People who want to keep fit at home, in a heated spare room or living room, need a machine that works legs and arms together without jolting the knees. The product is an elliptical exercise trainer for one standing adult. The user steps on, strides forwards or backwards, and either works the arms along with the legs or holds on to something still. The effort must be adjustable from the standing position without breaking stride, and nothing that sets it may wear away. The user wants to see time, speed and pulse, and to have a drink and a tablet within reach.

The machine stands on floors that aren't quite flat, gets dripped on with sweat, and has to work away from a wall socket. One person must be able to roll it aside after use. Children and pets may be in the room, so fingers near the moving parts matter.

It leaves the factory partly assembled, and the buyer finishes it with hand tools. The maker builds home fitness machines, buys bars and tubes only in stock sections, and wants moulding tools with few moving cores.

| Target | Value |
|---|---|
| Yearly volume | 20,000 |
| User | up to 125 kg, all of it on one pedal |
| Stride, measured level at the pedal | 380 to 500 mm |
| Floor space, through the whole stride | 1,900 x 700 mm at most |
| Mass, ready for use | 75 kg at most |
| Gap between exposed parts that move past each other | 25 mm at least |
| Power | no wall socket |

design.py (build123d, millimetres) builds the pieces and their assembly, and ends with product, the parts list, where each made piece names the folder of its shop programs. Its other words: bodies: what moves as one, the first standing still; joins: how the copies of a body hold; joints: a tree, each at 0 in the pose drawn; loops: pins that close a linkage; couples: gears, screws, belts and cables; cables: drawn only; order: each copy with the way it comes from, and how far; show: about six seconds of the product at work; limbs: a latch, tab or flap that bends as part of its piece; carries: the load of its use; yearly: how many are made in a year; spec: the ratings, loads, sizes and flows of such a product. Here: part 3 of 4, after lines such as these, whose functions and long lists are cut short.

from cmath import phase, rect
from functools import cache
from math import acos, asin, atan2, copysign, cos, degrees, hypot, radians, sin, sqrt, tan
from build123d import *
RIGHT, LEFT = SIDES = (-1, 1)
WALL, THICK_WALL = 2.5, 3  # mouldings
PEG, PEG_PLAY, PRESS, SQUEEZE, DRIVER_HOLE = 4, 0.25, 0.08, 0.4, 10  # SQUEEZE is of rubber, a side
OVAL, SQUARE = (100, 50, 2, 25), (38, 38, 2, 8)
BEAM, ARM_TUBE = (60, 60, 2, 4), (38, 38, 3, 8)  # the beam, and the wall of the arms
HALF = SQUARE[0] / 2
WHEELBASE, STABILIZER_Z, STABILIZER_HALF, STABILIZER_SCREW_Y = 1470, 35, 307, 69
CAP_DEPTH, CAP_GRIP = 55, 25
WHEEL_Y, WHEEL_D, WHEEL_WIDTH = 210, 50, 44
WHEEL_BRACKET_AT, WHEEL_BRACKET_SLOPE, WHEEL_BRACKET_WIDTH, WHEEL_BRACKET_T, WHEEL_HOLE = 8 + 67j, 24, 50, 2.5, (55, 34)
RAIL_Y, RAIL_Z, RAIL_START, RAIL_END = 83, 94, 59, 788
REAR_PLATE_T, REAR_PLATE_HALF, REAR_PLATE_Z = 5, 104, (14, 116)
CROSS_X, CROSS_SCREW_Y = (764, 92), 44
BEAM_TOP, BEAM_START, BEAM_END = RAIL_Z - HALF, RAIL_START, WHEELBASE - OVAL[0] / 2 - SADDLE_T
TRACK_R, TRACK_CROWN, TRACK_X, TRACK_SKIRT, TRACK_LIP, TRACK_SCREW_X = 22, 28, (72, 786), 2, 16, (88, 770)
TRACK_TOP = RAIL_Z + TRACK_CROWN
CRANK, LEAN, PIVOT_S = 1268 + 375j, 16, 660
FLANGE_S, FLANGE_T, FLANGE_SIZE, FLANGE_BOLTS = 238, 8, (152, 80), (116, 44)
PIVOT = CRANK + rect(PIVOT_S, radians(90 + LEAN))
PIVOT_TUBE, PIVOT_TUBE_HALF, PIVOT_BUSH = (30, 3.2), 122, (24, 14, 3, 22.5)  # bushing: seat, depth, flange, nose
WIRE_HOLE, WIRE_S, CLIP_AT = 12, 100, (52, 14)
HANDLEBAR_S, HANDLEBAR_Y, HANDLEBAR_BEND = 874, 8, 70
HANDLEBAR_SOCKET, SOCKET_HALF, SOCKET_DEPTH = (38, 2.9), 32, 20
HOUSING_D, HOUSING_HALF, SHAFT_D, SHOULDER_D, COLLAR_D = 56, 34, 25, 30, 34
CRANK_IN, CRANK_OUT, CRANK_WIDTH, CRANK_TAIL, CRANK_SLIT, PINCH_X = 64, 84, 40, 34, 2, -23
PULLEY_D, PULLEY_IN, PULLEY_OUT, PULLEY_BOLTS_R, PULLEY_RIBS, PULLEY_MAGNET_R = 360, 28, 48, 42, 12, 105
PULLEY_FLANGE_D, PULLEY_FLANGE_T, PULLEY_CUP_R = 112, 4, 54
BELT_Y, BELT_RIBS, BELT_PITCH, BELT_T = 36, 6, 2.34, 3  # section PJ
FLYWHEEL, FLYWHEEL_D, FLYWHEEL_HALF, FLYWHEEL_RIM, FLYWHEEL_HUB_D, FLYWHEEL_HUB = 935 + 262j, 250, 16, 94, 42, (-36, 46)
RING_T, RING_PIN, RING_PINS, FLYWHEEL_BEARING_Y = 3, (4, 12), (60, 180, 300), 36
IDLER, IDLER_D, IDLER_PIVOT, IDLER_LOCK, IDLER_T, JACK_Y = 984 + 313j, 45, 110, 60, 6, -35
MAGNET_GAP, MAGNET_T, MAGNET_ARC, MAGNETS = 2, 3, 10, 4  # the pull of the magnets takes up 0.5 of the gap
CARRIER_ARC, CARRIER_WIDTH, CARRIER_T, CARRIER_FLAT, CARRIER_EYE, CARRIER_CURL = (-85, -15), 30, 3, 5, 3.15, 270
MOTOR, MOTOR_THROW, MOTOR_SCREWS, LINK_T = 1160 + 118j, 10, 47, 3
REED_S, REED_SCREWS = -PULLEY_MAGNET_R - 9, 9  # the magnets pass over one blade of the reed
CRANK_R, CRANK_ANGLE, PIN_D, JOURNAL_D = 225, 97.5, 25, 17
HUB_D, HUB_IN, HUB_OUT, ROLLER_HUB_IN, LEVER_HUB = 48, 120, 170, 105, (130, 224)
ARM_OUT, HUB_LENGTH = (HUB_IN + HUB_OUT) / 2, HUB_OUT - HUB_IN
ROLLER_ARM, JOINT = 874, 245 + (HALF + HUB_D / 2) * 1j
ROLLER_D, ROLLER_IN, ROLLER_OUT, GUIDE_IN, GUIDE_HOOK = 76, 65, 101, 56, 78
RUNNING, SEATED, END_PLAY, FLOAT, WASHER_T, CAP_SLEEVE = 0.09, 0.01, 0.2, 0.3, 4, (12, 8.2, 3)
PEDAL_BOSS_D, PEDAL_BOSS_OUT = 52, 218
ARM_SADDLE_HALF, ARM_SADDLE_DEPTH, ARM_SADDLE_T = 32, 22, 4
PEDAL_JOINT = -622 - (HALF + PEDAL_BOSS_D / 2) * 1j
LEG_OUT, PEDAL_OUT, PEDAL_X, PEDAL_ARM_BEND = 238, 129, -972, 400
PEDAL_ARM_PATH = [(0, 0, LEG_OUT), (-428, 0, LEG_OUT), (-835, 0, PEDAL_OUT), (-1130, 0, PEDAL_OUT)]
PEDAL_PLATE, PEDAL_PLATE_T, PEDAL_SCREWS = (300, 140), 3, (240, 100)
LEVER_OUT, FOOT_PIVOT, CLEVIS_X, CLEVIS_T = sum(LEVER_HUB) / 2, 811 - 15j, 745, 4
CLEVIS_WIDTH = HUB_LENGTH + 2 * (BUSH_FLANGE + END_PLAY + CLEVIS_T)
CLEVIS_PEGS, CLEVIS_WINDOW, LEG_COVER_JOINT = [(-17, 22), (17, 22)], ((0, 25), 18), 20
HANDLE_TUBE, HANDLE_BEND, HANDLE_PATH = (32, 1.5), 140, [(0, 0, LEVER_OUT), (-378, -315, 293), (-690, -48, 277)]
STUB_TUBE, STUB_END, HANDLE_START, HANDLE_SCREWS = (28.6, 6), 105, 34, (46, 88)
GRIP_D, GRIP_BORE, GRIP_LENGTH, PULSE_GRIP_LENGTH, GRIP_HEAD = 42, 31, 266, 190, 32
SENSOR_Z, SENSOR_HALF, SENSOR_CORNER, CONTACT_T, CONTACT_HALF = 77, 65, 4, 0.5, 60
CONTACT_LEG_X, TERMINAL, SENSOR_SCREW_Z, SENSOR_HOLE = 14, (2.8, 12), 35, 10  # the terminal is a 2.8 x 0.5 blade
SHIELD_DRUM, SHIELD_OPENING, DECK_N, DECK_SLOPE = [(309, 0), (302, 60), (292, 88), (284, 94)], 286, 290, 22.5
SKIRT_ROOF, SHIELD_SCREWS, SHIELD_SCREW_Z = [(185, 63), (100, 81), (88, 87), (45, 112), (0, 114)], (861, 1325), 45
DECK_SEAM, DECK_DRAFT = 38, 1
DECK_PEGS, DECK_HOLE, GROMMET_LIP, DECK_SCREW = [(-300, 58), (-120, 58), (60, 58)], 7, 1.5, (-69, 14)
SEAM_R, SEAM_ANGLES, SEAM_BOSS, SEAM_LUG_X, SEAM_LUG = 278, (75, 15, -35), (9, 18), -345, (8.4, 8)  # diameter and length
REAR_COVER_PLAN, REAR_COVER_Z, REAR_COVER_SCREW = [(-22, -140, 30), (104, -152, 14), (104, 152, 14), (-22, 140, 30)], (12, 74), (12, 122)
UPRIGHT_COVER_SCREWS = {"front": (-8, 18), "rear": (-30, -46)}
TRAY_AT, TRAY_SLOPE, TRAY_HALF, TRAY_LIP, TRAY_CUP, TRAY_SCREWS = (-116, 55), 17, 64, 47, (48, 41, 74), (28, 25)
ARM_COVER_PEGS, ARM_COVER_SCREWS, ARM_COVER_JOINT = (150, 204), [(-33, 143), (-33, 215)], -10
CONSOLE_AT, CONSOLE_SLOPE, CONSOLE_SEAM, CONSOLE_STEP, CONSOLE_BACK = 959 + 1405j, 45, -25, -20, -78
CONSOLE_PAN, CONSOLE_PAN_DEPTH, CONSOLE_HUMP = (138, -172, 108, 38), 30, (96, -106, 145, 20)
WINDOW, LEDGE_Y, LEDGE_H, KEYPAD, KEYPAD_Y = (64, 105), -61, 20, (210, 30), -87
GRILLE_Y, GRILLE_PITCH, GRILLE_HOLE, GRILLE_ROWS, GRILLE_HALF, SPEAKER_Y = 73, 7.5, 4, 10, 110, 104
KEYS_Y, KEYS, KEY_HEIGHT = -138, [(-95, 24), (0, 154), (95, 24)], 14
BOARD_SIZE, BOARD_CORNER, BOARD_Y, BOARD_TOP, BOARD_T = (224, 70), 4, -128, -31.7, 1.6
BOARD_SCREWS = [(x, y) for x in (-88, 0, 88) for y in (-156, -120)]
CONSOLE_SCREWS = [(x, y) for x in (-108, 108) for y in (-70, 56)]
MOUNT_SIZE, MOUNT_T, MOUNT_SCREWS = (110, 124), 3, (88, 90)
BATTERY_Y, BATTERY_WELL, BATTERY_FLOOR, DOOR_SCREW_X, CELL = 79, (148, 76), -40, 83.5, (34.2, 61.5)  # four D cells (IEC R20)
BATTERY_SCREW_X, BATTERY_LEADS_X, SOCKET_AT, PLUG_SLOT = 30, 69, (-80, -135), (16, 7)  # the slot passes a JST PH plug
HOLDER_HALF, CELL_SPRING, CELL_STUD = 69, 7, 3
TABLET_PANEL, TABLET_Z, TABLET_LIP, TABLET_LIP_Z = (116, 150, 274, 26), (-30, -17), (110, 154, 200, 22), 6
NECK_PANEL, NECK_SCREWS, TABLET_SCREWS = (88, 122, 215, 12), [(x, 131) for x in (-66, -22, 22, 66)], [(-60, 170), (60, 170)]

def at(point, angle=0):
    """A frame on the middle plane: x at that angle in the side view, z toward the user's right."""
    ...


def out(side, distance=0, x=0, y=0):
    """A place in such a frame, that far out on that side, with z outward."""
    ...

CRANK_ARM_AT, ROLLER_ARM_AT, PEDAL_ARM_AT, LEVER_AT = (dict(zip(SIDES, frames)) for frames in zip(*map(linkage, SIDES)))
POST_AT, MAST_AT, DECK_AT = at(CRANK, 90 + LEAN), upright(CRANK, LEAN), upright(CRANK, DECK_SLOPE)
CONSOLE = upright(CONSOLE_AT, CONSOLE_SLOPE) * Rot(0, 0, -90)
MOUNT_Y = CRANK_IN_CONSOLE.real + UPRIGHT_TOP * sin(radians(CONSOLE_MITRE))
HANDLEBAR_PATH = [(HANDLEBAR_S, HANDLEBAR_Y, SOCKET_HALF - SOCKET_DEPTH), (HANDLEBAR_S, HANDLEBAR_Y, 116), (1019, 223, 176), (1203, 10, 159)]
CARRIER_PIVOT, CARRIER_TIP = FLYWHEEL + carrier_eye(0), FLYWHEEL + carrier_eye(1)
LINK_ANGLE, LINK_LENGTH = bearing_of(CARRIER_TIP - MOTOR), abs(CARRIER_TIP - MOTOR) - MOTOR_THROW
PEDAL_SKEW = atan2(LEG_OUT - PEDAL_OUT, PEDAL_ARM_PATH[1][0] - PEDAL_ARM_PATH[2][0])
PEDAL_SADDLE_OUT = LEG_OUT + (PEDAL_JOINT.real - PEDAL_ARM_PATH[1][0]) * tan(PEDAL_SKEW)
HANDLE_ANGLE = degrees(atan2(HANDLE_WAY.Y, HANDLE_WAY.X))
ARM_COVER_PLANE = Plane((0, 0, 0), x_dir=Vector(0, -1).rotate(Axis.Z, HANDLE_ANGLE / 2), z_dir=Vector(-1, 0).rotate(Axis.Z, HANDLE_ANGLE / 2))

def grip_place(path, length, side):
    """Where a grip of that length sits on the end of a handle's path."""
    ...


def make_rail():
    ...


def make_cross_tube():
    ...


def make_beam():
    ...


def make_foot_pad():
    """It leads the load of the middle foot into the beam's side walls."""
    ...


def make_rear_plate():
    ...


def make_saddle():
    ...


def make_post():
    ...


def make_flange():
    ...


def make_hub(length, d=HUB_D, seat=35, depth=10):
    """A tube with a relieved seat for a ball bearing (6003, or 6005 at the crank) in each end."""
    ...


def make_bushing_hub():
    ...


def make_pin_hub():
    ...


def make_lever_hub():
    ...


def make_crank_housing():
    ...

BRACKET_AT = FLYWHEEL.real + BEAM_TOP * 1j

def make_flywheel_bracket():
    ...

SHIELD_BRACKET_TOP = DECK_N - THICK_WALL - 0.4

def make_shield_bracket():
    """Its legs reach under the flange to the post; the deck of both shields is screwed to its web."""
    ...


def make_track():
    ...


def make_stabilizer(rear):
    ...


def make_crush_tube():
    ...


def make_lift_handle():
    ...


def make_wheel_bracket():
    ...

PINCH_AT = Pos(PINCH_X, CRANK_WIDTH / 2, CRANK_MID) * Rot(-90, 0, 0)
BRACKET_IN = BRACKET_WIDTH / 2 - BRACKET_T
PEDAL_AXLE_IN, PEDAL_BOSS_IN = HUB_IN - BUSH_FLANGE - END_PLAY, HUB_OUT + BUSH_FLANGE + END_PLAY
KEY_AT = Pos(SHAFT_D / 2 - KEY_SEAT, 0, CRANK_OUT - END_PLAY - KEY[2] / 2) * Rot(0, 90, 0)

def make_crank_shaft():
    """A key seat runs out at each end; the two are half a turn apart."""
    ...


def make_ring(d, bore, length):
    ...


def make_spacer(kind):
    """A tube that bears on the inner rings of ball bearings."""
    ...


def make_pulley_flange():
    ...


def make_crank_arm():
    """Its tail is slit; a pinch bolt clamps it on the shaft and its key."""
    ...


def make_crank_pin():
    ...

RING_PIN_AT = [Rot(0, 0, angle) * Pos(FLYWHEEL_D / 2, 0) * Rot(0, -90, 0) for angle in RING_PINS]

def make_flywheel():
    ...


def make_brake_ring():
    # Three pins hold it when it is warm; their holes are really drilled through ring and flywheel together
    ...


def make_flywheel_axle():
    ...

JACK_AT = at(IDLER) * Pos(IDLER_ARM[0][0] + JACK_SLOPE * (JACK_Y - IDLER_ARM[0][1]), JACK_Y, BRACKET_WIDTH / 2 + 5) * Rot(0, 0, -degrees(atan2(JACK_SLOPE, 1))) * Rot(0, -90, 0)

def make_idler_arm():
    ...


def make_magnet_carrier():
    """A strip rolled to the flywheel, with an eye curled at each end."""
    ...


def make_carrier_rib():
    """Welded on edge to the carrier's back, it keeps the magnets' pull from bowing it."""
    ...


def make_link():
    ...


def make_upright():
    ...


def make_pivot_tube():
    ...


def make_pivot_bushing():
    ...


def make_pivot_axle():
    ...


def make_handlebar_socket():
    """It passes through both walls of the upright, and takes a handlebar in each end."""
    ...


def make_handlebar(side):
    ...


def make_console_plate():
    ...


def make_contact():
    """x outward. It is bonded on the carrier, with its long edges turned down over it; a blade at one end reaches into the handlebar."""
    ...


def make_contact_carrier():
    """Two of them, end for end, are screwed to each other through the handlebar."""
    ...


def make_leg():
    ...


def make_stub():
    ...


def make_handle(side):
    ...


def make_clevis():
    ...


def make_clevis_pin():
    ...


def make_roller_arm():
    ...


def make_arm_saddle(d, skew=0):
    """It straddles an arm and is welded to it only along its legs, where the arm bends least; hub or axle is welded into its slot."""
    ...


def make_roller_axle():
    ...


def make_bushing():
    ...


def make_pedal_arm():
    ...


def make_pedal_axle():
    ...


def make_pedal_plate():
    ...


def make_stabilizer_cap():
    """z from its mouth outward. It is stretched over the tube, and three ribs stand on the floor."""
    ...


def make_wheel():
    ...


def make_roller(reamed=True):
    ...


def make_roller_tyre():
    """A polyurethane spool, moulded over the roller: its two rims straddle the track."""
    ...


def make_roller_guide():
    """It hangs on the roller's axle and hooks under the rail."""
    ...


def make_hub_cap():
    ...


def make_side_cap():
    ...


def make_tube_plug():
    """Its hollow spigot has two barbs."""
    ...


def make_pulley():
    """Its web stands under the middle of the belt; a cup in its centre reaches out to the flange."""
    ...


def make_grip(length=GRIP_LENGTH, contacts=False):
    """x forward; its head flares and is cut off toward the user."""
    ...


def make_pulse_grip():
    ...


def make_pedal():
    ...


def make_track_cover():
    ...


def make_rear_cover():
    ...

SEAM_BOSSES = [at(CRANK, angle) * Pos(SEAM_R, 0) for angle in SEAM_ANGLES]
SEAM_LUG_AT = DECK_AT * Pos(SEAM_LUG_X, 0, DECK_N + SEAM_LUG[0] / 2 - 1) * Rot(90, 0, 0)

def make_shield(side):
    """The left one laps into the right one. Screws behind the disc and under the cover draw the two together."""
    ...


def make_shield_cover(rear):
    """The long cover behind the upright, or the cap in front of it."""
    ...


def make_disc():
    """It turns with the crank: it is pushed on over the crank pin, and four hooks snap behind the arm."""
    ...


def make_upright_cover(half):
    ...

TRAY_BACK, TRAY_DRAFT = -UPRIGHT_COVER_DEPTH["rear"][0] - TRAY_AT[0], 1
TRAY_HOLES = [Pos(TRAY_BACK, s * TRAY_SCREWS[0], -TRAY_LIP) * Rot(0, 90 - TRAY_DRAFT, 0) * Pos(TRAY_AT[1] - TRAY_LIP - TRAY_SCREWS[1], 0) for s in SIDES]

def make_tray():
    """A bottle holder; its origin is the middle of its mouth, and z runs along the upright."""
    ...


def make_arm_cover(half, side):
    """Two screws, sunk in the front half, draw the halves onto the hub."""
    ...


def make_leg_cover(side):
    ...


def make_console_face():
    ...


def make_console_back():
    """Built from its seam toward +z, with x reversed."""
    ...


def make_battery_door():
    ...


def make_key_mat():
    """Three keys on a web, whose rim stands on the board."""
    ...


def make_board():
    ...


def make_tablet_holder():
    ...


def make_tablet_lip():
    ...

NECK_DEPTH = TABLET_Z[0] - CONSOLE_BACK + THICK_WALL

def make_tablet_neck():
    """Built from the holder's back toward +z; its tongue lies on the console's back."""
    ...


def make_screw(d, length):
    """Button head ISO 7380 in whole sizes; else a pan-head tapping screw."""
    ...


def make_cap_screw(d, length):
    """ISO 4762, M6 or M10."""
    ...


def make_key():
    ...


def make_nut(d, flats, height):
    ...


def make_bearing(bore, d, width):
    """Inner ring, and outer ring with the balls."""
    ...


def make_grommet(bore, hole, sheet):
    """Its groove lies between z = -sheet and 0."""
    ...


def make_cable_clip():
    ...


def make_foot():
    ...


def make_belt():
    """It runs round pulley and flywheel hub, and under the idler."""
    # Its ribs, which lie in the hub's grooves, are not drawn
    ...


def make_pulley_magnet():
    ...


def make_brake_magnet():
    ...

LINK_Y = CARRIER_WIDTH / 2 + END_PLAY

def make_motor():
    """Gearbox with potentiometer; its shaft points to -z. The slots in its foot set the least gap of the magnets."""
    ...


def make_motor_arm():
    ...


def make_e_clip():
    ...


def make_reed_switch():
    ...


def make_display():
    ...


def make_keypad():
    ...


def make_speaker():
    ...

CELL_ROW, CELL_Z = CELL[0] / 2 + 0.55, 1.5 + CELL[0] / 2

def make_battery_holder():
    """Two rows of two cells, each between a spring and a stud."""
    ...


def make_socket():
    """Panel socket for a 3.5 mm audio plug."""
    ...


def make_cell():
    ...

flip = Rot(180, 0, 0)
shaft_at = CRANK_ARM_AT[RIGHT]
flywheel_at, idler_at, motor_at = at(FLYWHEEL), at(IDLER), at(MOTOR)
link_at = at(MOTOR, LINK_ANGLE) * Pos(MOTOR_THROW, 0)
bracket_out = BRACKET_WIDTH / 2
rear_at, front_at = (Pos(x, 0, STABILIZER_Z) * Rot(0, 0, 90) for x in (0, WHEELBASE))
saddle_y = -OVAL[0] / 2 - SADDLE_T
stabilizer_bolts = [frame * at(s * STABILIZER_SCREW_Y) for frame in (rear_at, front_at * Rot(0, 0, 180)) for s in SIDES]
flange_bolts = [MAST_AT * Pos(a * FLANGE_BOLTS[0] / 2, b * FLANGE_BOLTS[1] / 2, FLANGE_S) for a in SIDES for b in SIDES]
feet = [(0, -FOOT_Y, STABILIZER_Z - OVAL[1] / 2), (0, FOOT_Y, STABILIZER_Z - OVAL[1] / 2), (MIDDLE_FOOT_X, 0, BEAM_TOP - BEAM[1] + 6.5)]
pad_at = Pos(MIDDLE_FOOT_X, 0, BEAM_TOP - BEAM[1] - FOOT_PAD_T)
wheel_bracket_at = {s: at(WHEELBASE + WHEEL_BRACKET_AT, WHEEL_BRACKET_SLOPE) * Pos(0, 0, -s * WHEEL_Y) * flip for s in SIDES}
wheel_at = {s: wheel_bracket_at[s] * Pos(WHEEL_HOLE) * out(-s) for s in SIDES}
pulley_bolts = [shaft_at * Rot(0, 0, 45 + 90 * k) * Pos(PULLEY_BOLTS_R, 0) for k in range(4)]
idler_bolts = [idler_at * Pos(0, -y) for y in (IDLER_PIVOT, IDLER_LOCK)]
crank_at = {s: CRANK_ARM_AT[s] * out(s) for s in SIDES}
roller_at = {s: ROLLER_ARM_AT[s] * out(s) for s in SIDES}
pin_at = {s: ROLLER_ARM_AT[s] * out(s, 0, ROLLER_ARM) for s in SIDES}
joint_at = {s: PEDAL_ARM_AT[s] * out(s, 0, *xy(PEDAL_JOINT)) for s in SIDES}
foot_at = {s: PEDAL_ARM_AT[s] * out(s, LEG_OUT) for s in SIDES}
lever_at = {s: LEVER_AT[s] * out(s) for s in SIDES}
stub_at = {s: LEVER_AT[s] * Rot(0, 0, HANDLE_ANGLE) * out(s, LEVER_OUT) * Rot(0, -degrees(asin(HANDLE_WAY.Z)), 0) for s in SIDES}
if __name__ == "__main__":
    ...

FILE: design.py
    handle_screws = [stub_at[s] * Pos(x, 0) * Rot(90 * s, 0, 0) for s in SIDES for x in HANDLE_SCREWS]
    pedal_at = {s: PEDAL_ARM_AT[s] * Pos(PEDAL_X, HALF, -s * PEDAL_OUT) * Rot(-90, 0, 0) for s in SIDES}
    pulse_at = {s: POST_AT * out(s) * grip_place(HANDLEBAR_PATH, PULSE_GRIP_LENGTH, s) * Rot(0, 0, 180) for s in SIDES}
    sensors = [pulse_at[s] * Pos(0, 0, SENSOR_Z) * Rot(0, turn, 0) for s in SIDES for turn in (0, 180)]

    pedal_saddle_at = {s: PEDAL_ARM_AT[s] * Pos(PEDAL_JOINT.real, -HALF - ARM_SADDLE_T, -s * PEDAL_SADDLE_OUT) * Rot(0, s * degrees(PEDAL_SKEW), 0) for s in SIDES}
    arm_cover_at = {s: LEVER_AT[s] * ARM_COVER_PLANE.location * Rot(0, 0, 90 + 90 * s) for s in SIDES}
    cover_at = {half: MAST_AT * Pos(0, 0, PIVOT_S) * Rot(90, turn, 0) for half, turn in (("front", 90), ("rear", -90))}
    tray_at = MAST_AT * Pos(TRAY_AT[0] + TRAY_BACK, 0, PIVOT_S + TRAY_AT[1] - TRAY_LIP) * Rot(0, TRAY_DRAFT, 0) * Pos(-TRAY_BACK, 0, TRAY_LIP)
    back_at = CONSOLE * Pos(0, 0, CONSOLE_SEAM) * Rot(0, 180, 0)

    neck_at = CONSOLE * Pos(0, 0, TABLET_Z[0]) * Rot(0, 180, 0)
    back_depth = CONSOLE_SEAM - CONSOLE_BACK
    battery_at = back_at * Pos(0, BATTERY_Y, CONSOLE_SEAM - BATTERY_FLOOR)
    arm_bearings = [frame[s] * Pos(0, 0, z) for s in SIDES for frame, zs in ((roller_at, (ROLLER_HUB_IN, HUB_OUT)), (lever_at, LEVER_HUB)) for z in (zs[0], zs[1] - 10)]
    pin_bearings = [pin_at[s] * Pos(0, 0, z) for s in SIDES for z in (HUB_IN, HUB_OUT - 12)]
    crank_bearings = [at(CRANK) * out(s, HOUSING_HALF - 12) for s in SIDES]
    flywheel_bearings = [flywheel_at * out(s, FLYWHEEL_BEARING_Y - 8) for s in SIDES]
    hub_ends = [place for s in SIDES for place in (crank_at[s] * Pos(CRANK_R, 0, HUB_OUT), roller_at[s] * Pos(0, 0, HUB_OUT), joint_at[s] * Pos(0, 0, PEDAL_AXLE_IN) * flip)]
    axle_ends = [place for s in SIDES for place in (crank_at[s] * Pos(0, 0, CRANK_OUT), roller_at[s] * Pos(0, 0, GUIDE_IN - END_PLAY) * flip, lever_at[s] * Pos(0, 0, LEVER_HUB[1]))]
    clevis_ends = [foot_at[s] * out(end, CLEVIS_WIDTH / 2) for s in SIDES for end in SIDES]
    arm_inner, arm_outer = make_bearing(17, 35, 10)
    crank_inner, crank_outer = make_bearing(25, 47, 12)
    flywheel_inner, flywheel_outer = make_bearing(12, 28, 8)
    idler_inner, idler_outer = make_bearing(10, IDLER_D, 16)
    assembly = Compound(children=[
        Pos(0, 0, BEAM_TOP - BEAM[1] / 2) * make_beam(),  # Beam-1
        *[Pos(0, s * RAIL_Y, RAIL_Z) * make_rail() for s in SIDES],  # Rail
        *[Pos(x, 0, RAIL_Z) * Rot(0, 0, 90) * make_cross_tube() for x in CROSS_X],  # Cross tube
        Plane.YZ.offset(RAIL_START - REAR_PLATE_T).location * make_rear_plate(),  # Rear plate-1
        *[frame * Pos(0, saddle_y) * make_saddle() for frame in (rear_at, front_at * Rot(0, 0, 180))],  # Saddle
        POST_AT * make_post(),  # Post-1
        *[MAST_AT * Pos(0, 0, z) * make_flange() for z in (FLANGE_S - FLANGE_T, FLANGE_S)],  # Flange
        at(CRANK) * Pos(0, 0, -HOUSING_HALF) * make_crank_housing(),  # Crank housing-1
        at(BRACKET_AT) * make_flywheel_bracket(),  # Flywheel bracket-1
        *[place * Pos(0, 0, REAR_PLATE_T * (k < 2) - saddle_y) * make_nut(10, 17, 8) for k, place in enumerate(stabilizer_bolts)],  # Weld nut
        *[place * Pos(0, 0, -FLANGE_T) * flip * make_nut(10, 17, 8) for place in flange_bolts],  # Weld nut
        *[Pos(foot) * flip * make_nut(8, 14, 6.5) for foot in feet],  # Small weld nut
        *[place * Pos(0, 0, BRACKET_IN) * flip * make_nut(8, 14, 6.5) for place in idler_bolts],  # Small weld nut
        JACK_AT * Pos(0, 0, 14) * Rot(0, 0, 30) * make_nut(6, 10, 18),  # Jack nut-1
        DECK_AT * Pos(0, 0, SHIELD_BRACKET_TOP) * Rot(-90, 0, 0) * make_shield_bracket(),  # Shield bracket-1
        pad_at * make_foot_pad(),  # Foot pad-1
        *[Pos(x, y, 0) * make_foot() for x, y, _ in feet],  # Levelling foot
        pad_at * flip * make_nut(8, 13, 4),  # Foot nut-1
        *[Pos(sum(TRACK_X) * (s == LEFT), s * RAIL_Y, RAIL_Z) * Rot(0, 0, 90 + 90 * s) * make_track() for s in SIDES],  # Track
        *[Pos(x, s * RAIL_Y, TRACK_TOP) * make_screw(4.2, 19) for s in SIDES for x in TRACK_SCREW_X],  # Track screw
        rear_at * make_stabilizer(True),  # Rear stabilizer-1
        front_at * make_stabilizer(False),  # Front stabilizer-1
        *[place * Rot(0, 90, 0) * Pos(-OVAL[0] / 2, 0) * make_crush_tube() for place in stabilizer_bolts],  # Crush tube
        *[place * flip * Pos(0, 0, OVAL[0] / 2) * make_screw(10, 120) for place in stabilizer_bolts],  # Stabilizer screw
        Pos(0, 0, STABILIZER_Z) * make_lift_handle(),  # Lift handle-1
        *[at(x + STABILIZER_Z * 1j) * out(s, STABILIZER_HALF + THICK_WALL - CAP_DEPTH) * Rot(0, 0, 90 + 90 * s) * make_stabilizer_cap() for x in (0, WHEELBASE) for s in SIDES],  # Stabilizer cap
        *[wheel_bracket_at[s] * make_wheel_bracket() for s in SIDES],  # Wheel bracket
        *[wheel_at[s] * Pos(0, 0, -WHEEL_WIDTH / 2) * make_wheel() for s in SIDES],  # Wheel
        *[wheel_at[s] * Pos(0, 0, WHEEL_BRACKET_WIDTH / 2) * make_screw(10, 65) for s in SIDES],  # Wheel bolt
        *[wheel_at[s] * flip * Pos(0, 0, WHEEL_BRACKET_WIDTH / 2) * make_nut(10, 16, 11.4) for s in SIDES],  # Large lock nut
        *[place * crank_inner for place in crank_bearings],  # Crank bearing inner
        *[place * crank_outer for place in crank_bearings],  # Crank bearing outer
        shaft_at * make_crank_shaft(),  # Crank shaft-1
        shaft_at * Pos(0, 0, PULLEY_OUT) * make_pulley_flange(),  # Pulley flange-1
        shaft_at * make_pulley(),  # Pulley-1
        *[place * Pos(0, 0, PULLEY_OUT + PULLEY_FLANGE_T) * make_screw(8, 20) for place in pulley_bolts],  # Pulley screw
        *[place * Pos(0, 0, PULLEY_OUT - THICK_WALL) * flip * make_nut(8, 13, 9.2) for place in pulley_bolts],  # Pulley nut
        *[shaft_at * Pos(s * PULLEY_MAGNET_R, 0, PULLEY_OUT - THICK_WALL - 5) * make_pulley_magnet() for s in SIDES],  # Pulley magnet
        shaft_at * out(LEFT, HOUSING_HALF) * make_spacer("sleeve"),  # Sleeve-1
        shaft_at * Pos(0, 0, 12 - HOUSING_HALF) * make_spacer("crank"),  # Crank spacer-1
        *[crank_at[s] * KEY_AT * make_key() for s in SIDES],  # Key
        *[crank_at[s] * make_crank_arm() for s in SIDES],  # Crank arm
        *[crank_at[s] * PINCH_AT * make_cap_screw(10, 40) for s in SIDES],  # Pinch bolt
        *[crank_at[s] * Pos(CRANK_R, 0) * make_crank_pin() for s in SIDES],  # Crank pin
        *[crank_at[s] * make_disc() for s in SIDES],  # Disc
        flywheel_at * make_flywheel(),  # Flywheel-1
        flywheel_at * make_brake_ring(),  # Brake ring-1
        *[flywheel_at * place * Pos(0, 0, END_PLAY) * make_ring(RING_PIN[0], 2.4, RING_PIN[1]) for place in RING_PIN_AT],  # Ring pin
        *[place * flywheel_inner for place in flywheel_bearings],  # Flywheel bearing inner
        *[place * flywheel_outer for place in flywheel_bearings],  # Flywheel bearing outer
        flywheel_at * make_flywheel_axle(),  # Flywheel axle-1
        *[flywheel_at * out(s, FLYWHEEL_BEARING_Y) * make_spacer("axle") for s in SIDES],  # Axle spacer
        flywheel_at * Pos(0, 0, 8 - FLYWHEEL_BEARING_Y) * make_spacer("flywheel"),  # Flywheel spacer-1
        *[flywheel_at * out(s, bracket_out) * make_screw(8, 20) for s in SIDES],  # Flywheel screw
        at(0j) * Pos(0, 0, BELT_Y - BELT_RIBS * BELT_PITCH / 2) * make_belt(),  # Belt-1
        idler_at * Pos(0, 0, bracket_out) * make_idler_arm(),  # Idler arm-1
        idler_at * Pos(0, 0, BELT_Y - 8) * idler_inner,  # Idler hub-1
        idler_at * Pos(0, 0, BELT_Y - 8) * idler_outer,  # Idler wheel-1
        idler_at * Pos(0, 0, BELT_Y + 8) * make_ring(15, 10.2, bracket_out - BELT_Y - 8),  # Idler spacer-1
        idler_at * Pos(0, 0, BELT_Y - 8) * flip * make_screw(10, 45),  # Idler bolt-1
        idler_at * Pos(0, 0, bracket_out + IDLER_T) * make_nut(10, 16, 11.4),  # Large lock nut-3
        *[place * Pos(0, 0, bracket_out + IDLER_T) * make_screw(8, 20) for place in idler_bolts],  # Idler screw
        JACK_AT * Pos(0, 0, 50) * make_screw(6, 50),  # Jack screw-1
        flywheel_at * make_magnet_carrier(),  # Magnet carrier-1
        at(FLYWHEEL, sum(CARRIER_ARC) / 2) * Pos(0, 0, -CARRIER_T / 2) * make_carrier_rib(),  # Carrier rib-1
        *[flywheel_at * Rot(0, 0, CARRIER_ARC[1] - (k + 1) * (MAGNET_ARC + 0.5)) * make_brake_magnet() for k in range(MAGNETS)],  # Brake magnet
        *[at(CARRIER_PIVOT) * out(s, LINK_Y) * make_ring(10, 6.2, BRACKET_IN - LINK_Y - FLOAT) for s in SIDES],  # Carrier spacer
        at(CARRIER_PIVOT) * Pos(0, 0, bracket_out) * make_cap_screw(6, 120),  # Carrier bolt-1
        at(CARRIER_PIVOT) * out(LEFT, bracket_out) * make_nut(6, 10, 7),  # Small lock nut-1
        link_at * out(LEFT, LINK_Y) * make_link(),  # Link-1
        at(CARRIER_TIP) * Pos(0, 0, CARRIER_WIDTH / 2) * make_screw(6, 45),  # Link bolt-1
        at(CARRIER_TIP) * out(LEFT, LINK_Y + LINK_T + END_PLAY) * make_nut(6, 10, 7),  # Small lock nut-2
        motor_at * make_motor(),  # Motor-1
        at(MOTOR, LINK_ANGLE) * make_motor_arm(),  # Motor arm-1
        link_at * out(LEFT, LINK_Y + LINK_T + END_PLAY) * make_e_clip(),  # E-clip-1
        *[Pos(MOTOR.real + s * MOTOR_SCREWS, 0, BEAM_TOP + 2) * make_screw(4.2, 13) for s in SIDES],  # Motor screw
        POST_AT * Pos(REED_S, 0, OVAL[1] / 2) * make_reed_switch(),  # Reed switch-1
        *[POST_AT * Pos(REED_S + s * REED_SCREWS, 0, OVAL[1] / 2 + 3) * make_screw(2.9, 9.5) for s in SIDES],  # Reed screw
        POST_AT * Pos(WIRE_S, 0) * out(LEFT, OVAL[1] / 2) * make_grommet(8, WIRE_HOLE, OVAL[2]),  # Wire grommet-1
        POST_AT * Pos(CLIP_AT) * out(LEFT, OVAL[1] / 2) * make_cable_clip(),  # Cable clip-1
        POST_AT * make_upright(),  # Upright-1
        *[place * Pos(0, 0, FLANGE_T) * make_screw(10, 25) for place in flange_bolts],  # Upright screw
        at(PIVOT) * Pos(0, 0, -PIVOT_TUBE_HALF) * make_pivot_tube(),  # Pivot tube-1
        *[at(PIVOT) * out(s, PIVOT_TUBE_HALF) * make_pivot_bushing() for s in SIDES],  # Pivot bushing
        at(PIVOT) * make_pivot_axle(),  # Pivot axle-1
        POST_AT * Pos(HANDLEBAR_S, HANDLEBAR_Y, -SOCKET_HALF) * make_handlebar_socket(),  # Handlebar socket-1
        POST_AT * make_handlebar(RIGHT),  # Right handlebar-1
        POST_AT * out(LEFT) * make_handlebar(LEFT),  # Left handlebar-1
        *[pulse_at[s] * make_pulse_grip() for s in SIDES],  # Pulse grip
        *[place * make_contact_carrier() for place in sensors],  # Contact carrier
        *[place * Pos(2, 0, SENSOR_SCREW_Z) * Rot(0, 90, 0) * make_screw(2.9, 13) for place in sensors],  # Sensor screw
        *[place * make_contact() for place in sensors],  # Contact
        CONSOLE * Pos(0, MOUNT_Y, CONSOLE_BACK - MOUNT_T) * make_console_plate(),  # Console plate-1
        *[ROLLER_ARM_AT[s] * out(s, ARM_OUT) * make_roller_arm() for s in SIDES],  # Roller arm
        *[ROLLER_ARM_AT[s] * Pos(JOINT.real, HALF + ARM_SADDLE_T, -s * ARM_OUT) * flip * make_arm_saddle(HUB_D) for s in SIDES],  # Hub saddle
        *[pin_at[s] * Pos(0, 0, HUB_IN) * make_pin_hub() for s in SIDES],  # Pin hub
        *[place * crank_inner for place in pin_bearings],  # Pin bearing inner
        *[place * crank_outer for place in pin_bearings],  # Pin bearing outer
        *[place * make_bushing_hub() for s in SIDES for place in (joint_at[s] * Pos(0, 0, HUB_IN), foot_at[s] * Pos(0, 0, -HUB_LENGTH / 2))],  # Hub
        *[roller_at[s] * Pos(0, 0, ROLLER_HUB_IN) * make_hub(HUB_OUT - ROLLER_HUB_IN) for s in SIDES],  # Roller hub
        *[LEVER_AT[s] * Rot(0, 0, HANDLE_ANGLE / 2 + 90) * out(s, LEVER_HUB[0]) * make_lever_hub() for s in SIDES],  # Lever hub
        *[place * arm_inner for place in arm_bearings],  # Arm bearing inner
        *[place * arm_outer for place in arm_bearings],  # Arm bearing outer
        *[pin_at[s] * Pos(0, 0, HUB_IN + 12) * make_spacer("hub") for s in SIDES],  # Hub spacer
        *[roller_at[s] * Pos(0, 0, ROLLER_HUB_IN + 10) * make_spacer("roller") for s in SIDES],  # Roller spacer
        *[place * out(end, HUB_LENGTH / 2) * make_bushing() for s in SIDES for place in (joint_at[s] * Pos(0, 0, ARM_OUT), foot_at[s]) for end in SIDES],  # Bushing
        *[roller_at[s] * make_roller_axle() for s in SIDES],  # Roller axle
        *[roller_at[s] * Pos(0, 0, ROLLER_IN) * make_roller() for s in SIDES],  # Roller
        *[roller_at[s] * Pos(0, 0, ROLLER_IN) * make_roller_tyre() for s in SIDES],  # Roller tyre
        *[Pos(roller_at[s].position) * at(0j) * out(s) * Rot(0, 0, 90 + 90 * s) * make_roller_guide() for s in SIDES],  # Roller guide
        *[place * make_ring(21, 8.4, WASHER_T) for k in (0, 3) for place in (hub_ends[k + 1], *axle_ends[k + 1:k + 3])],  # Washer
        *[place * make_ring(32, 8.4, WASHER_T) for k in (0, 3) for place in (axle_ends[k], hub_ends[k], hub_ends[k + 2])],  # Large washer
        *[place * Pos(0, 0, WASHER_T) * make_screw(8, 16) for place in axle_ends],  # Axle screw

        *[place * Pos(0, 0, WASHER_T) * make_hub_cap() for place in hub_ends],  # Hub cap
        *[place * Pos(0, 0, WASHER_T) * make_ring(*CAP_SLEEVE) for place in hub_ends],  # Cap sleeve
        *[place * Pos(0, 0, WASHER_T + CAP_SLEEVE[2]) * make_screw(8, 20) for place in hub_ends],  # Hub screw
        *[PEDAL_ARM_AT[s] * out(s) * make_pedal_arm() for s in SIDES],  # Pedal arm
        pedal_saddle_at[RIGHT] * make_arm_saddle(PEDAL_BOSS_D, PEDAL_SKEW),  # Right pedal saddle-1
        pedal_saddle_at[LEFT] * make_arm_saddle(PEDAL_BOSS_D, -PEDAL_SKEW),  # Left pedal saddle-1
        *[joint_at[s] * make_pedal_axle() for s in SIDES],  # Pedal axle
        *[joint_at[s] * Pos(0, 0, PEDAL_BOSS_OUT) * Rot(0, 0, 90 + 90 * s) * make_side_cap() for s in SIDES],  # Side cap
        *[joint_at[s] * Pos(0, 0, PEDAL_BOSS_OUT) * make_ring(*CAP_SLEEVE) for s in SIDES],  # Side cap sleeve
        *[joint_at[s] * Pos(0, 0, PEDAL_BOSS_OUT + CAP_SLEEVE[2]) * make_screw(8, 16) for s in SIDES],  # Side cap screw
        *[PEDAL_ARM_AT[s] * out(s) * Pos(PEDAL_ARM_PATH[-1]) * Rot(0, -90, 0) * make_tube_plug() for s in SIDES],  # Tube plug
        *[pedal_at[s] * make_pedal_plate() for s in SIDES],  # Pedal plate
        *[pedal_at[s] * Pos(0, 0, PEDAL_PLATE_T) * make_pedal() for s in SIDES],  # Pedal
        *[pedal_at[s] * Pos(a * PEDAL_SCREWS[0] / 2, b * PEDAL_SCREWS[1] / 2) * flip * make_screw(5.5, 16) for s in SIDES for a in SIDES for b in SIDES],  # Pedal screw
        *[lever_at[s] * make_leg() for s in SIDES],  # Leg
        *[stub_at[s] * make_stub() for s in SIDES],  # Stub
        *[LEVER_AT[s] * Pos(CLEVIS_X, 0, -s * LEG_OUT) * Rot(0, 0, 90) * flip * make_clevis() for s in SIDES],  # Clevis
        *[foot_at[s] * make_clevis_pin() for s in SIDES],  # Clevis pin
        *[place * make_screw(8, 16) for place in clevis_ends],  # Clevis screw
        lever_at[RIGHT] * make_handle(RIGHT),  # Right handle-1
        lever_at[LEFT] * make_handle(LEFT),  # Left handle-1
        *[place * Pos(0, 0, HANDLE_TUBE[0] / 2) * make_screw(6, 10) for place in handle_screws],  # Handle screw
        *[lever_at[s] * grip_place(HANDLE_PATH, GRIP_LENGTH, s) * Rot(0, 0, 180) * make_grip() for s in SIDES],  # Grip
        arm_cover_at[RIGHT] * make_arm_cover("front", RIGHT),  # Right front arm cover-1
        arm_cover_at[RIGHT] * make_arm_cover("rear", RIGHT),  # Right rear arm cover-1
        arm_cover_at[LEFT] * make_arm_cover("front", LEFT),  # Left front arm cover-1
        arm_cover_at[LEFT] * make_arm_cover("rear", LEFT),  # Left rear arm cover-1
        *[arm_cover_at[s] * Pos(-s * x, y, ARM_COVER_JOINT + WALL) * make_screw(4.2, 16) for s in SIDES for x, y in ARM_COVER_SCREWS],  # Arm cover screw
        *[LEVER_AT[s] * Pos(0, 0, -s * LEG_OUT) * make_leg_cover(RIGHT) for s in SIDES],  # Right leg cover
        *[LEVER_AT[s] * Pos(0, 0, -s * LEG_OUT) * flip * make_leg_cover(LEFT) for s in SIDES],  # Left leg cover
        *[LEVER_AT[s] * Pos(CLEVIS_X + CLEVIS_WINDOW[0][1], 0, LEG_COVER_JOINT - WALL - s * LEG_OUT) * flip * make_screw(4.2, 16) for s in SIDES],  # Leg cover screw
        Location() * make_shield(RIGHT),  # Right shield-1
        Location() * make_shield(LEFT),  # Left shield-1
        *[at(x + SHIELD_SCREW_Z * 1j) * out(s, BEAM[0] / 2 + THICK_WALL) * make_screw(4.2, 13) for s in SIDES for x in SHIELD_SCREWS],  # Shield screw
        *[DECK_AT * Pos(0, 0, DECK_N) * Rot(-s * DECK_DRAFT, 0, 0) * Pos(DECK_SCREW[0], s * DECK_SCREW[1]) * make_screw(4.2, 13) for s in SIDES],  # Lug screw
        *[place * out(LEFT, SEAM_BOSS[1]) * make_screw(4.2, 32) for place in SEAM_BOSSES],  # Seam screw
        SEAM_LUG_AT * out(LEFT, SEAM_LUG[1]) * make_screw(2.9, 16),  # Tail screw-1
        *[DECK_AT * Pos(0, 0, DECK_N) * Rot(-s * DECK_DRAFT, 0, 0) * Pos(x, s * y) * make_grommet(PEG, DECK_HOLE, THICK_WALL) for s in SIDES for x, y in DECK_PEGS],  # Cover grommet
        DECK_AT * make_shield_cover(True),  # Shield cover-1
        DECK_AT * make_shield_cover(False),  # Shield cap-1
        Location() * make_track_cover(),  # Track cover-1
        *[Pos(x, s * CROSS_SCREW_Y, RAIL_Z + HALF - SQUARE[2]) * flip * make_screw(4.2, 13) for x in CROSS_X for s in SIDES],  # Track cover screw
        Location() * make_rear_cover(),  # Rear cover-1
        *[Pos(REAR_COVER_SCREW[0], s * REAR_COVER_SCREW[1], STABILIZER_Z + OVAL[1] / 2 - OVAL[2]) * flip * make_screw(4.2, 13) for s in SIDES],  # Rear cover screw
        cover_at["front"] * make_upright_cover("front"),  # Front upright cover-1
        cover_at["rear"] * make_upright_cover("rear"),  # Rear upright cover-1
        *[cover_at[half] * Pos(0, y, OVAL[0] / 2 + WALL) * make_screw(4.2, 13) for half in ("rear", "front") for y in UPRIGHT_COVER_SCREWS[half]],  # Upright cover screw
        tray_at * make_tray(),  # Tray-1
        *[tray_at * hole * Pos(0, 0, WALL) * make_screw(4, 12) for hole in TRAY_HOLES],  # Tray screw
        *[tray_at * hole * flip * Pos(0, 0, WALL) * make_nut(4, 7, 5) for hole in TRAY_HOLES],  # Tray nut
        CONSOLE * make_console_face(),  # Console face-1
        back_at * make_console_back(),  # Console back-1
        *[back_at * Pos(x, y, WALL) * make_screw(4.2, 16) for x, y in CONSOLE_SCREWS],  # Console screw
        *[back_at * Pos(a * MOUNT_SCREWS[0] / 2, MOUNT_Y + b * MOUNT_SCREWS[1] / 2, back_depth + MOUNT_T) * make_screw(4.2, 16) for a in SIDES for b in SIDES],  # Mount screw
        CONSOLE * Pos(0, KEYS_Y) * make_key_mat(),  # Key mat-1
        CONSOLE * Pos(0, BOARD_Y, BOARD_TOP - BOARD_T) * make_board(),  # Board-1
        *[CONSOLE * Pos(x, y, BOARD_TOP - BOARD_T) * flip * make_screw(2.9, 9.5) for x, y in BOARD_SCREWS],  # Board screw
        CONSOLE * make_display(),  # Display-1
        CONSOLE * Pos(0, KEYPAD_Y, -0.6) * make_keypad(),  # Keypad-1
        CONSOLE * Pos(0, SPEAKER_Y, -WALL) * make_speaker(),  # Speaker-1
        battery_at * make_battery_holder(),  # Battery holder-1
        *[battery_at * Rot(0, 0, turn) * Pos(x + (CELL_SPRING - CELL_STUD) / 2, CELL_ROW, CELL_Z) * Rot(0, 90, 0) * make_cell() for turn in (0, 180) for x in (-CELL[1], 0)],  # Cell
        *[battery_at * Pos(s * BATTERY_SCREW_X, 0, 1.5) * make_screw(2.9, 9.5) for s in SIDES],  # Holder screw
        back_at * Pos(*SOCKET_AT, CONSOLE_PAN_DEPTH - WALL) * make_socket(),  # Audio socket-1
        back_at * Pos(*SOCKET_AT, CONSOLE_PAN_DEPTH) * make_nut(6, 8, 2),  # Socket nut-1
        back_at * Pos(0, BATTERY_Y, back_depth) * make_battery_door(),  # Battery door-1
        *[back_at * Pos(s * DOOR_SCREW_X, BATTERY_Y, back_depth + WALL) * make_screw(4.2, 13) for s in SIDES],  # Door screw
        CONSOLE * make_tablet_holder(),  # Tablet holder-1
        CONSOLE * make_tablet_lip(),  # Tablet lip-1
        neck_at * make_tablet_neck(),  # Tablet neck-1
        *[neck_at * Pos(x, y, THICK_WALL) * make_screw(4.2, 32) for x, y in TABLET_SCREWS],  # Tablet screw
        *[neck_at * Pos(x, y, NECK_DEPTH) * make_screw(4.2, 16) for x, y in NECK_SCREWS],  # Neck screw
    ])


def copies(piece, *numbers):
    return [f"{piece}-{n}" for n in numbers or (1,)]


def both(*pieces):
    return [copy for piece in pieces for copy in copies(piece, 1, 2)]


def own(side, piece, *numbers, each=1):
    """The copies on one side of a piece that has so many on each."""
    return copies(piece, *[n + each * (side == LEFT) for n in numbers or range(1, each + 1)])


def put(what, way=(0, 0, 1), travel=60, **more):
    return {"put": [what] if isinstance(what, str) else what, "from": list(way), "travel": travel, **more}


def group(name, first, *steps):
    return {"group": name, "steps": [{"put": [first]}, *steps]}


def toward(frame, x=0, y=0, z=0):
    """That way of a frame, in the product's axes."""
    return list((frame * Pos(x, y, z)).position - frame.position)


def spot(frame, *point):
    return list((frame * Pos(point or (0, 0, 0))).position)


STEEL, SHEET, SHAFT, BAR = "mild steel S235", "steel DC01", "structural steel S355", "free-cutting steel 11SMnPb30"
PAINT, BLACK, GREY, SILVER = "dark grey paint", "black plastic", "#55585c plastic", "#b9bcc0 plastic"
MADE = [
    (STEEL, PAINT, "Beam, Rail, Cross tube, Rear plate, Saddle, Post, Flange, Crank housing, Flywheel bracket, Rear stabilizer, Front stabilizer, "
                   "Crush tube, Lift handle, Wheel bracket, Upright, Pivot tube, Right handlebar, Left handlebar, Console plate, Hub, Roller hub, "
                   "Lever hub, Pin hub, Pedal plate, Leg, Foot pad, Shield bracket, Handlebar socket"),
    (SHAFT, PAINT, "Roller arm, Pedal arm, Pedal axle, Hub saddle, Right pedal saddle, Left pedal saddle, Stub, Clevis, Right handle, Left handle"),
    (SHAFT, "blackened steel", "Crank shaft, Pulley flange, Crank arm, Crank pin"),
    (BAR, "zinc steel", "Flywheel axle, Pivot axle, Roller axle, Clevis pin"),
    (STEEL, "zinc steel", "Sleeve, Crank spacer, Hub spacer, Roller spacer, Flywheel spacer, Axle spacer, Idler arm, Link"),
    (SHEET, "zinc steel", "Magnet carrier, Carrier rib"),
    ("cast iron", "black paint", "Flywheel"),
    ("aluminium 6063-T6", "aluminium", "Track, Brake ring"),
    ("stainless steel 304", "stainless steel", "Contact"),
    ("sintered bronze", "bronze", "Bushing, Pivot bushing"),
    ("PP", BLACK, "Wheel, Pedal, Side cap, Hub cap"),
    ("rubber EPDM", "black rubber", "Stabilizer cap, Tube plug"),
    ("PA6", BLACK, "Roller guide"),
    ("PA6-GF30", BLACK, "Pulley, Roller"),
    ("TPU", BLACK, "Roller tyre"),
    ("ABS", BLACK, "Contact carrier"),
    ("HIPS", GREY, "Right shield, Left shield"),
    ("HIPS", SILVER, "Disc, Shield cover, Shield cap"),
    ("ABS", GREY, "Track cover, Rear cover, Front upright cover, Rear upright cover, Tray, Right front arm cover, Right rear arm cover, Left front arm cover, "
                  "Left rear arm cover, Right leg cover, Left leg cover, Console face, Console back, Battery door, Tablet holder, Tablet lip, Tablet neck"),
    ("foam", "black rubber", "Grip, Pulse grip"),
    ("silicone", "grey rubber", "Key mat"),
    ("FR4", "green", "Board")]
# Machine screws without a lock nut go in with medium threadlocker. The lock nuts of wheels, carrier and link set their play, and aren't drawn tight.
STANDARD = {
    "ISO7380 M10x120": "Stabilizer screw", "ISO7380 M10x65": "Wheel bolt", "ISO7380 M10x45": "Idler bolt", "ISO7380 M10x25": "Upright screw",
    "ISO4762 M10x40": "Pinch bolt", "ISO7380 M8x20": "Idler screw, Pulley screw, Flywheel screw, Hub screw", "ISO7380 M8x16": "Axle screw, Clevis screw, Side cap screw",
    "ISO4762 M6x120": "Carrier bolt", "ISO7380 M6x45": "Link bolt", "ISO7380 M6x10": "Handle screw", "ISO7380 M6x50": "Jack screw", "ISO7380 M4x12": "Tray screw",
    "ISO7040 M10": "Large lock nut", "ISO7040 M8": "Pulley nut", "ISO4035 M8": "Foot nut", "ISO7040 M6": "Small lock nut", "ISO10511 M4": "Tray nut",
    "DIN6799 5": "E-clip", "MAGNET 12x5": "Pulley magnet", "TAPPING 5.5x16": "Pedal screw", "TAPPING 4.2x32": "Tablet screw, Seam screw", "TAPPING 4.2x19": "Track screw", "TAPPING 2.9x13": "Sensor screw",
    "TAPPING 4.2x16": "Console screw, Mount screw, Neck screw, Arm cover screw, Leg cover screw", "TAPPING 2.9x16": "Tail screw", "TAPPING 2.9x9.5": "Reed screw, Holder screw, Board screw",
    "TAPPING 4.2x13": "Motor screw, Shield screw, Lug screw, Track cover screw, Rear cover screw, Upright cover screw, Door screw",
    "BEARING 6005": "Crank bearing inner, Crank bearing outer, Pin bearing inner, Pin bearing outer", "BEARING 6003": "Arm bearing inner, Arm bearing outer",
    "BEARING 6001": "Flywheel bearing inner, Flywheel bearing outer"}


def unit(name, material, finish, grams, **more):
    return {"bought": name, "material": material, "finish": finish, "grams": grams, **more}


def thread(d, pitch, start, end, male=False):
    return [{"male": male, "d": d, "pitch": pitch, "from": [0, 0, start], "to": [0, 0, end]}]


MOTOR_NAME, IDLER_NAME = "resistance worm gear motor 6 V 1.5 W 0.8 Nm with potentiometer", "flat idler pulley 45 x 16 with ball bearing, bore 10"
pieces = {name: {"folder": name.lower().replace(" ", "_"), "material": material, "finish": finish} for material, finish, names in MADE for name in names.split(", ")}
pieces |= {name: {"bought": size} for size, names in STANDARD.items() for name in names.split(", ")}
pieces |= {
    "Weld nut": unit("weld nut DIN 929 M10", STEEL, PAINT, 11, threads=thread(10, 1.5, 0, 8)),
    "Small weld nut": unit("weld nut DIN 929 M8", STEEL, PAINT, 6, threads=thread(8, 1.25, 0, 6.5)),
    "Jack nut": unit("coupling nut DIN 6334 M6 x 18, unplated", STEEL, PAINT, 8, threads=thread(6, 1, 0, 18)),
    "Key": unit("parallel key DIN 6885 A 8 x 7 x 18", "steel C45", "steel", 7),
    "Levelling foot": unit("levelling foot 40 with M8 x 25 stud", STEEL, BLACK, 25, threads=thread(8, 1.25, 3, 28, True)),
    "Washer": unit("heavy washer DIN 7349 8.4 x 21 x 4", STEEL, "zinc steel", 9),
    "Large washer": unit("shaft end washer 8.4 x 32 x 4", "steel C45", "zinc steel", 23),
    **dict.fromkeys(("Cap sleeve", "Side cap sleeve"), unit("knurled steel compression limiter 8.2 x 12 x 3", STEEL, "zinc steel", 1.4)),
    "Idler spacer": unit("steel spacer 10.2 x 15 x 8", STEEL, "zinc steel", 6),
    "Carrier spacer": unit("nylon spacer 6.2 x 10 x 32.5", "PA6", BLACK, 2),
    "Idler hub": unit(IDLER_NAME, "bearing steel 100Cr6", "steel", 25),
    "Idler wheel": unit(IDLER_NAME, "PA6-GF30", BLACK, 50),
    "Ring pin": unit("spring pin ISO 8752 4 x 12", "stainless spring steel 301", "stainless steel", 0.8),
    "Cover grommet": unit("rubber grommet 4 x 7 for 3 mm sheet", "rubber", "black rubber", 0.5),
    "Wire grommet": unit("rubber grommet 8 x 12 for 2 mm sheet", "rubber", "black rubber", 0.8),
    "Cable clip": unit("self-adhesive cable clip 7 mm", "PA6", BLACK, 1),
    "Belt": unit("ribbed belt 6 PJ 1428", "rubber", "black rubber", 70),
    "Brake magnet": unit("neodymium arc magnet 22 x 26 x 3, grade 35SH", "neodymium", "nickel", 13),  # north and south face the ring in turn
    "Motor": unit(MOTOR_NAME, "ABS", BLACK, 170),
    "Motor arm": unit(MOTOR_NAME, "acetal (POM)", "white plastic", 10),
    "Reed switch": unit("reed switch 0.5 A in a screw-on case", "ABS", BLACK, 4),
    "Display": unit("LCD module 64 x 105, 3.3 V, I2C", "glass", "#9fb0a4 plastic", 70),
    "Keypad": unit("self-adhesive membrane keypad 210 x 30", "PET", BLACK, 8),
    "Speaker": unit("loudspeaker 50 mm 8 ohm 0.5 W", STEEL, BLACK, 35),
    "Battery holder": unit("battery holder 4 x D with spring contacts and leads", "PP", BLACK, 45),
    "Audio socket": unit("3.5 mm audio panel socket", "brass C360", "nickel", 3, threads=thread(6, 0.5, 0, 5, True)),
    "Socket nut": unit("panel nut M6 x 0.5", "brass C360", "nickel", 0.5, threads=thread(6, 0.5, 0, 2)),
    "Cell": unit("alkaline D cell LR20 1.5 V", STEEL, "#c8a040 paint", 140)}

USER_WEIGHT = 1230  # newtons, for a user of 125 kg
NAME = {RIGHT: "right", LEFT: "left"}
Y, UP, DOWN, AHEAD, BACK = (0, 1, 0), (0, 0, 1), (0, 0, -1), (1, 0, 0), (-1, 0, 0)
MAST_UP, FACE, UNDER = toward(MAST_AT, z=1), toward(CONSOLE, z=1), toward(CONSOLE, z=-1)
OUT = {s: (0, s, 0) for s in SIDES}


def hinge(name, on, place, y=0, **more):
    return {"name": name, "type": "hinge", "on": on, "moves": name, "at": spot(place, 0, 0, -y), "axis": Y, **more}


def bearing(kind, side, *numbers, each=1):
    return own(side, f"{kind} bearing inner", *numbers, each=each) + own(side, f"{kind} bearing outer", *numbers, each=each)


def joined(how, first, *others):
    return [[first, other, how] for other in others]

bodies = {
    "frame": ["Beam-1"],
    "crank": ["Crank shaft-1", "Pulley flange-1", "Pulley-1", "Sleeve-1", "Crank spacer-1", *copies("Pulley screw", 1, 2, 3, 4), *copies("Pulley nut", 1, 2, 3, 4),
              *both("Pulley magnet", "Hub spacer", "Crank arm", "Crank pin", "Key", "Pinch bolt", "Disc", "Crank bearing inner"), *copies("Pin bearing inner", 1, 2, 3, 4),
              *copies("Large washer", 1, 2, 4, 5), *copies("Axle screw", 1, 4), *copies("Hub cap", 1, 4), *copies("Cap sleeve", 1, 4), *copies("Hub screw", 1, 4)],
    "flywheel": ["Flywheel-1", "Brake ring-1", *copies("Ring pin", 1, 2, 3), *both("Flywheel bearing outer")],
    "idler": ["Idler wheel-1"],
    "carrier": ["Magnet carrier-1", "Carrier rib-1", *copies("Brake magnet", *range(1, MAGNETS + 1)), "Link bolt-1", "Small lock nut-2"],
    "link": ["Link-1"],
    "motor": ["Motor arm-1", "E-clip-1"]}
joints = [hinge("crank", "frame", at(CRANK)), hinge("flywheel", "frame", at(FLYWHEEL)), hinge("idler", "frame", at(IDLER), -BELT_Y),
          hinge("motor", "frame", at(MOTOR), range=[0, 180], holds_by=["Motor arm-1", "Motor-1"]), hinge("link", "motor", at(MOTOR + rect(MOTOR_THROW, radians(LINK_ANGLE))), LINK_Y),
          hinge("carrier", "frame", at(CARRIER_PIVOT))]
loops = [{"between": ["link", "carrier"], "at": spot(at(CARRIER_TIP), 0, 0, -LINK_Y), "axis": Y}]
couples = [{"follows": "flywheel", "drive": "crank", "between": ["Flywheel-1", "Pulley-1"], "belt": "Belt-1"},
           {"follows": "idler", "drive": "crank", "between": ["Idler wheel-1", "Pulley-1"], "belt": "Belt-1", "crossed": True}]
# Welds are MIG fillets; weld nuts are projection welded on plates, and tacked on tubes.
joins = [*joined("weld", "Beam-1", *both("Cross tube"), "Rear plate-1", "Saddle-2", "Post-1", "Flywheel bracket-1", "Foot pad-1"), ["Foot pad-1", "Small weld nut-3", "weld"],
         *joined("weld", "Flywheel bracket-1", "Jack nut-1", *copies("Small weld nut", 4, 5)), ["Magnet carrier-1", "Carrier rib-1", "weld"],
         *joined("weld", "Rear plate-1", "Saddle-1", *both("Rail", "Weld nut")), *joined("weld", "Saddle-2", *copies("Weld nut", 3, 4)),
         *joined("weld", "Post-1", "Crank housing-1", "Flange-1", "Shield bracket-1"), *joined("weld", "Flange-1", *copies("Weld nut", 5, 6, 7, 8)),
         *joined("weld", "Rear stabilizer-1", "Lift handle-1", *both("Small weld nut", "Crush tube")),
         *joined("weld", "Front stabilizer-1", *both("Wheel bracket"), *copies("Crush tube", 3, 4)),
         *joined("weld", "Upright-1", "Flange-2", "Pivot tube-1", "Handlebar socket-1", "Console plate-1"),
         *joined("weld", "Handlebar socket-1", "Right handlebar-1", "Left handlebar-1"),
         ["Crank shaft-1", "Pulley flange-1", "weld"], *joined("press", "Flywheel-1", "Brake ring-1", *copies("Ring pin", 1, 2, 3)), *joined("glue", "Pulley-1", *both("Pulley magnet")),
         *joined("glue", "Magnet carrier-1", *copies("Brake magnet", *range(1, MAGNETS + 1))),
         *joined("press", "Rear stabilizer-1", *both("Stabilizer cap")), *joined("press", "Front stabilizer-1", *copies("Stabilizer cap", 3, 4)),
         ["Post-1", "Cable clip-1", "glue"], *joined("press", "Pivot tube-1", *both("Pivot bushing")),
         *joined("glue", "Console face-1", "Display-1", "Keypad-1", "Speaker-1")]
order = [
    {"put": ["Beam-1"]}, group("foot pad", "Foot pad-1", put("Small weld nut-3")), put("@foot pad", DOWN),
    put(both("Cross tube")), put("Rail-1", OUT[RIGHT]), put("Rail-2", OUT[LEFT]),
    group("rear saddle", "Rear plate-1", put(both("Weld nut"), AHEAD), put("Saddle-1", BACK)), put("@rear saddle", BACK),
    group("front saddle", "Saddle-2", put(copies("Weld nut", 3, 4), BACK)), put("@front saddle", AHEAD),
    put("Post-1", MAST_UP), put("Crank housing-1", OUT[RIGHT], 90),
    group("post flange", "Flange-1", put(copies("Weld nut", 5, 6, 7, 8), toward(MAST_AT, z=-1))), put("@post flange", MAST_UP),
    put("Shield bracket-1", toward(DECK_AT, x=-1), 120),
    group("flywheel bracket", "Flywheel bracket-1", put(copies("Small weld nut", 4, 5), OUT[LEFT], 30), put("Jack nut-1", OUT[RIGHT])), put("@flywheel bracket"),
    group("middle foot", "Levelling foot-3", put("Foot nut-1")), put("@middle foot", DOWN),
    put(both("Track")), put(copies("Track screw", 1, 2, 3, 4)), put("Reed switch-1", OUT[RIGHT]), put(both("Reed screw"), OUT[RIGHT]),
    put(["Wire grommet-1", "Cable clip-1"], OUT[LEFT], 20), put(bearing("Crank", RIGHT), OUT[RIGHT]), put("Crank spacer-1", OUT[LEFT], 70), put(bearing("Crank", LEFT), OUT[LEFT]),
    group("shaft", "Crank shaft-1", put("Pulley flange-1", OUT[LEFT], 150), put("Pulley-1", OUT[LEFT], 150), put(both("Pulley magnet"), OUT[LEFT]),
          put(copies("Pulley screw", 1, 2, 3, 4), OUT[RIGHT]), put(copies("Pulley nut", 1, 2, 3, 4), OUT[LEFT])),
    put("@shaft", OUT[RIGHT], 160), put("Sleeve-1", OUT[LEFT]),
    group("carrier", "Magnet carrier-1", put("Carrier rib-1", toward(at(0j, sum(CARRIER_ARC) / 2), x=1)),
          put(copies("Brake magnet", *range(1, MAGNETS + 1)), OUT[LEFT], 40)), put("@carrier", UP, 250), put(both("Carrier spacer"), BACK, 80),
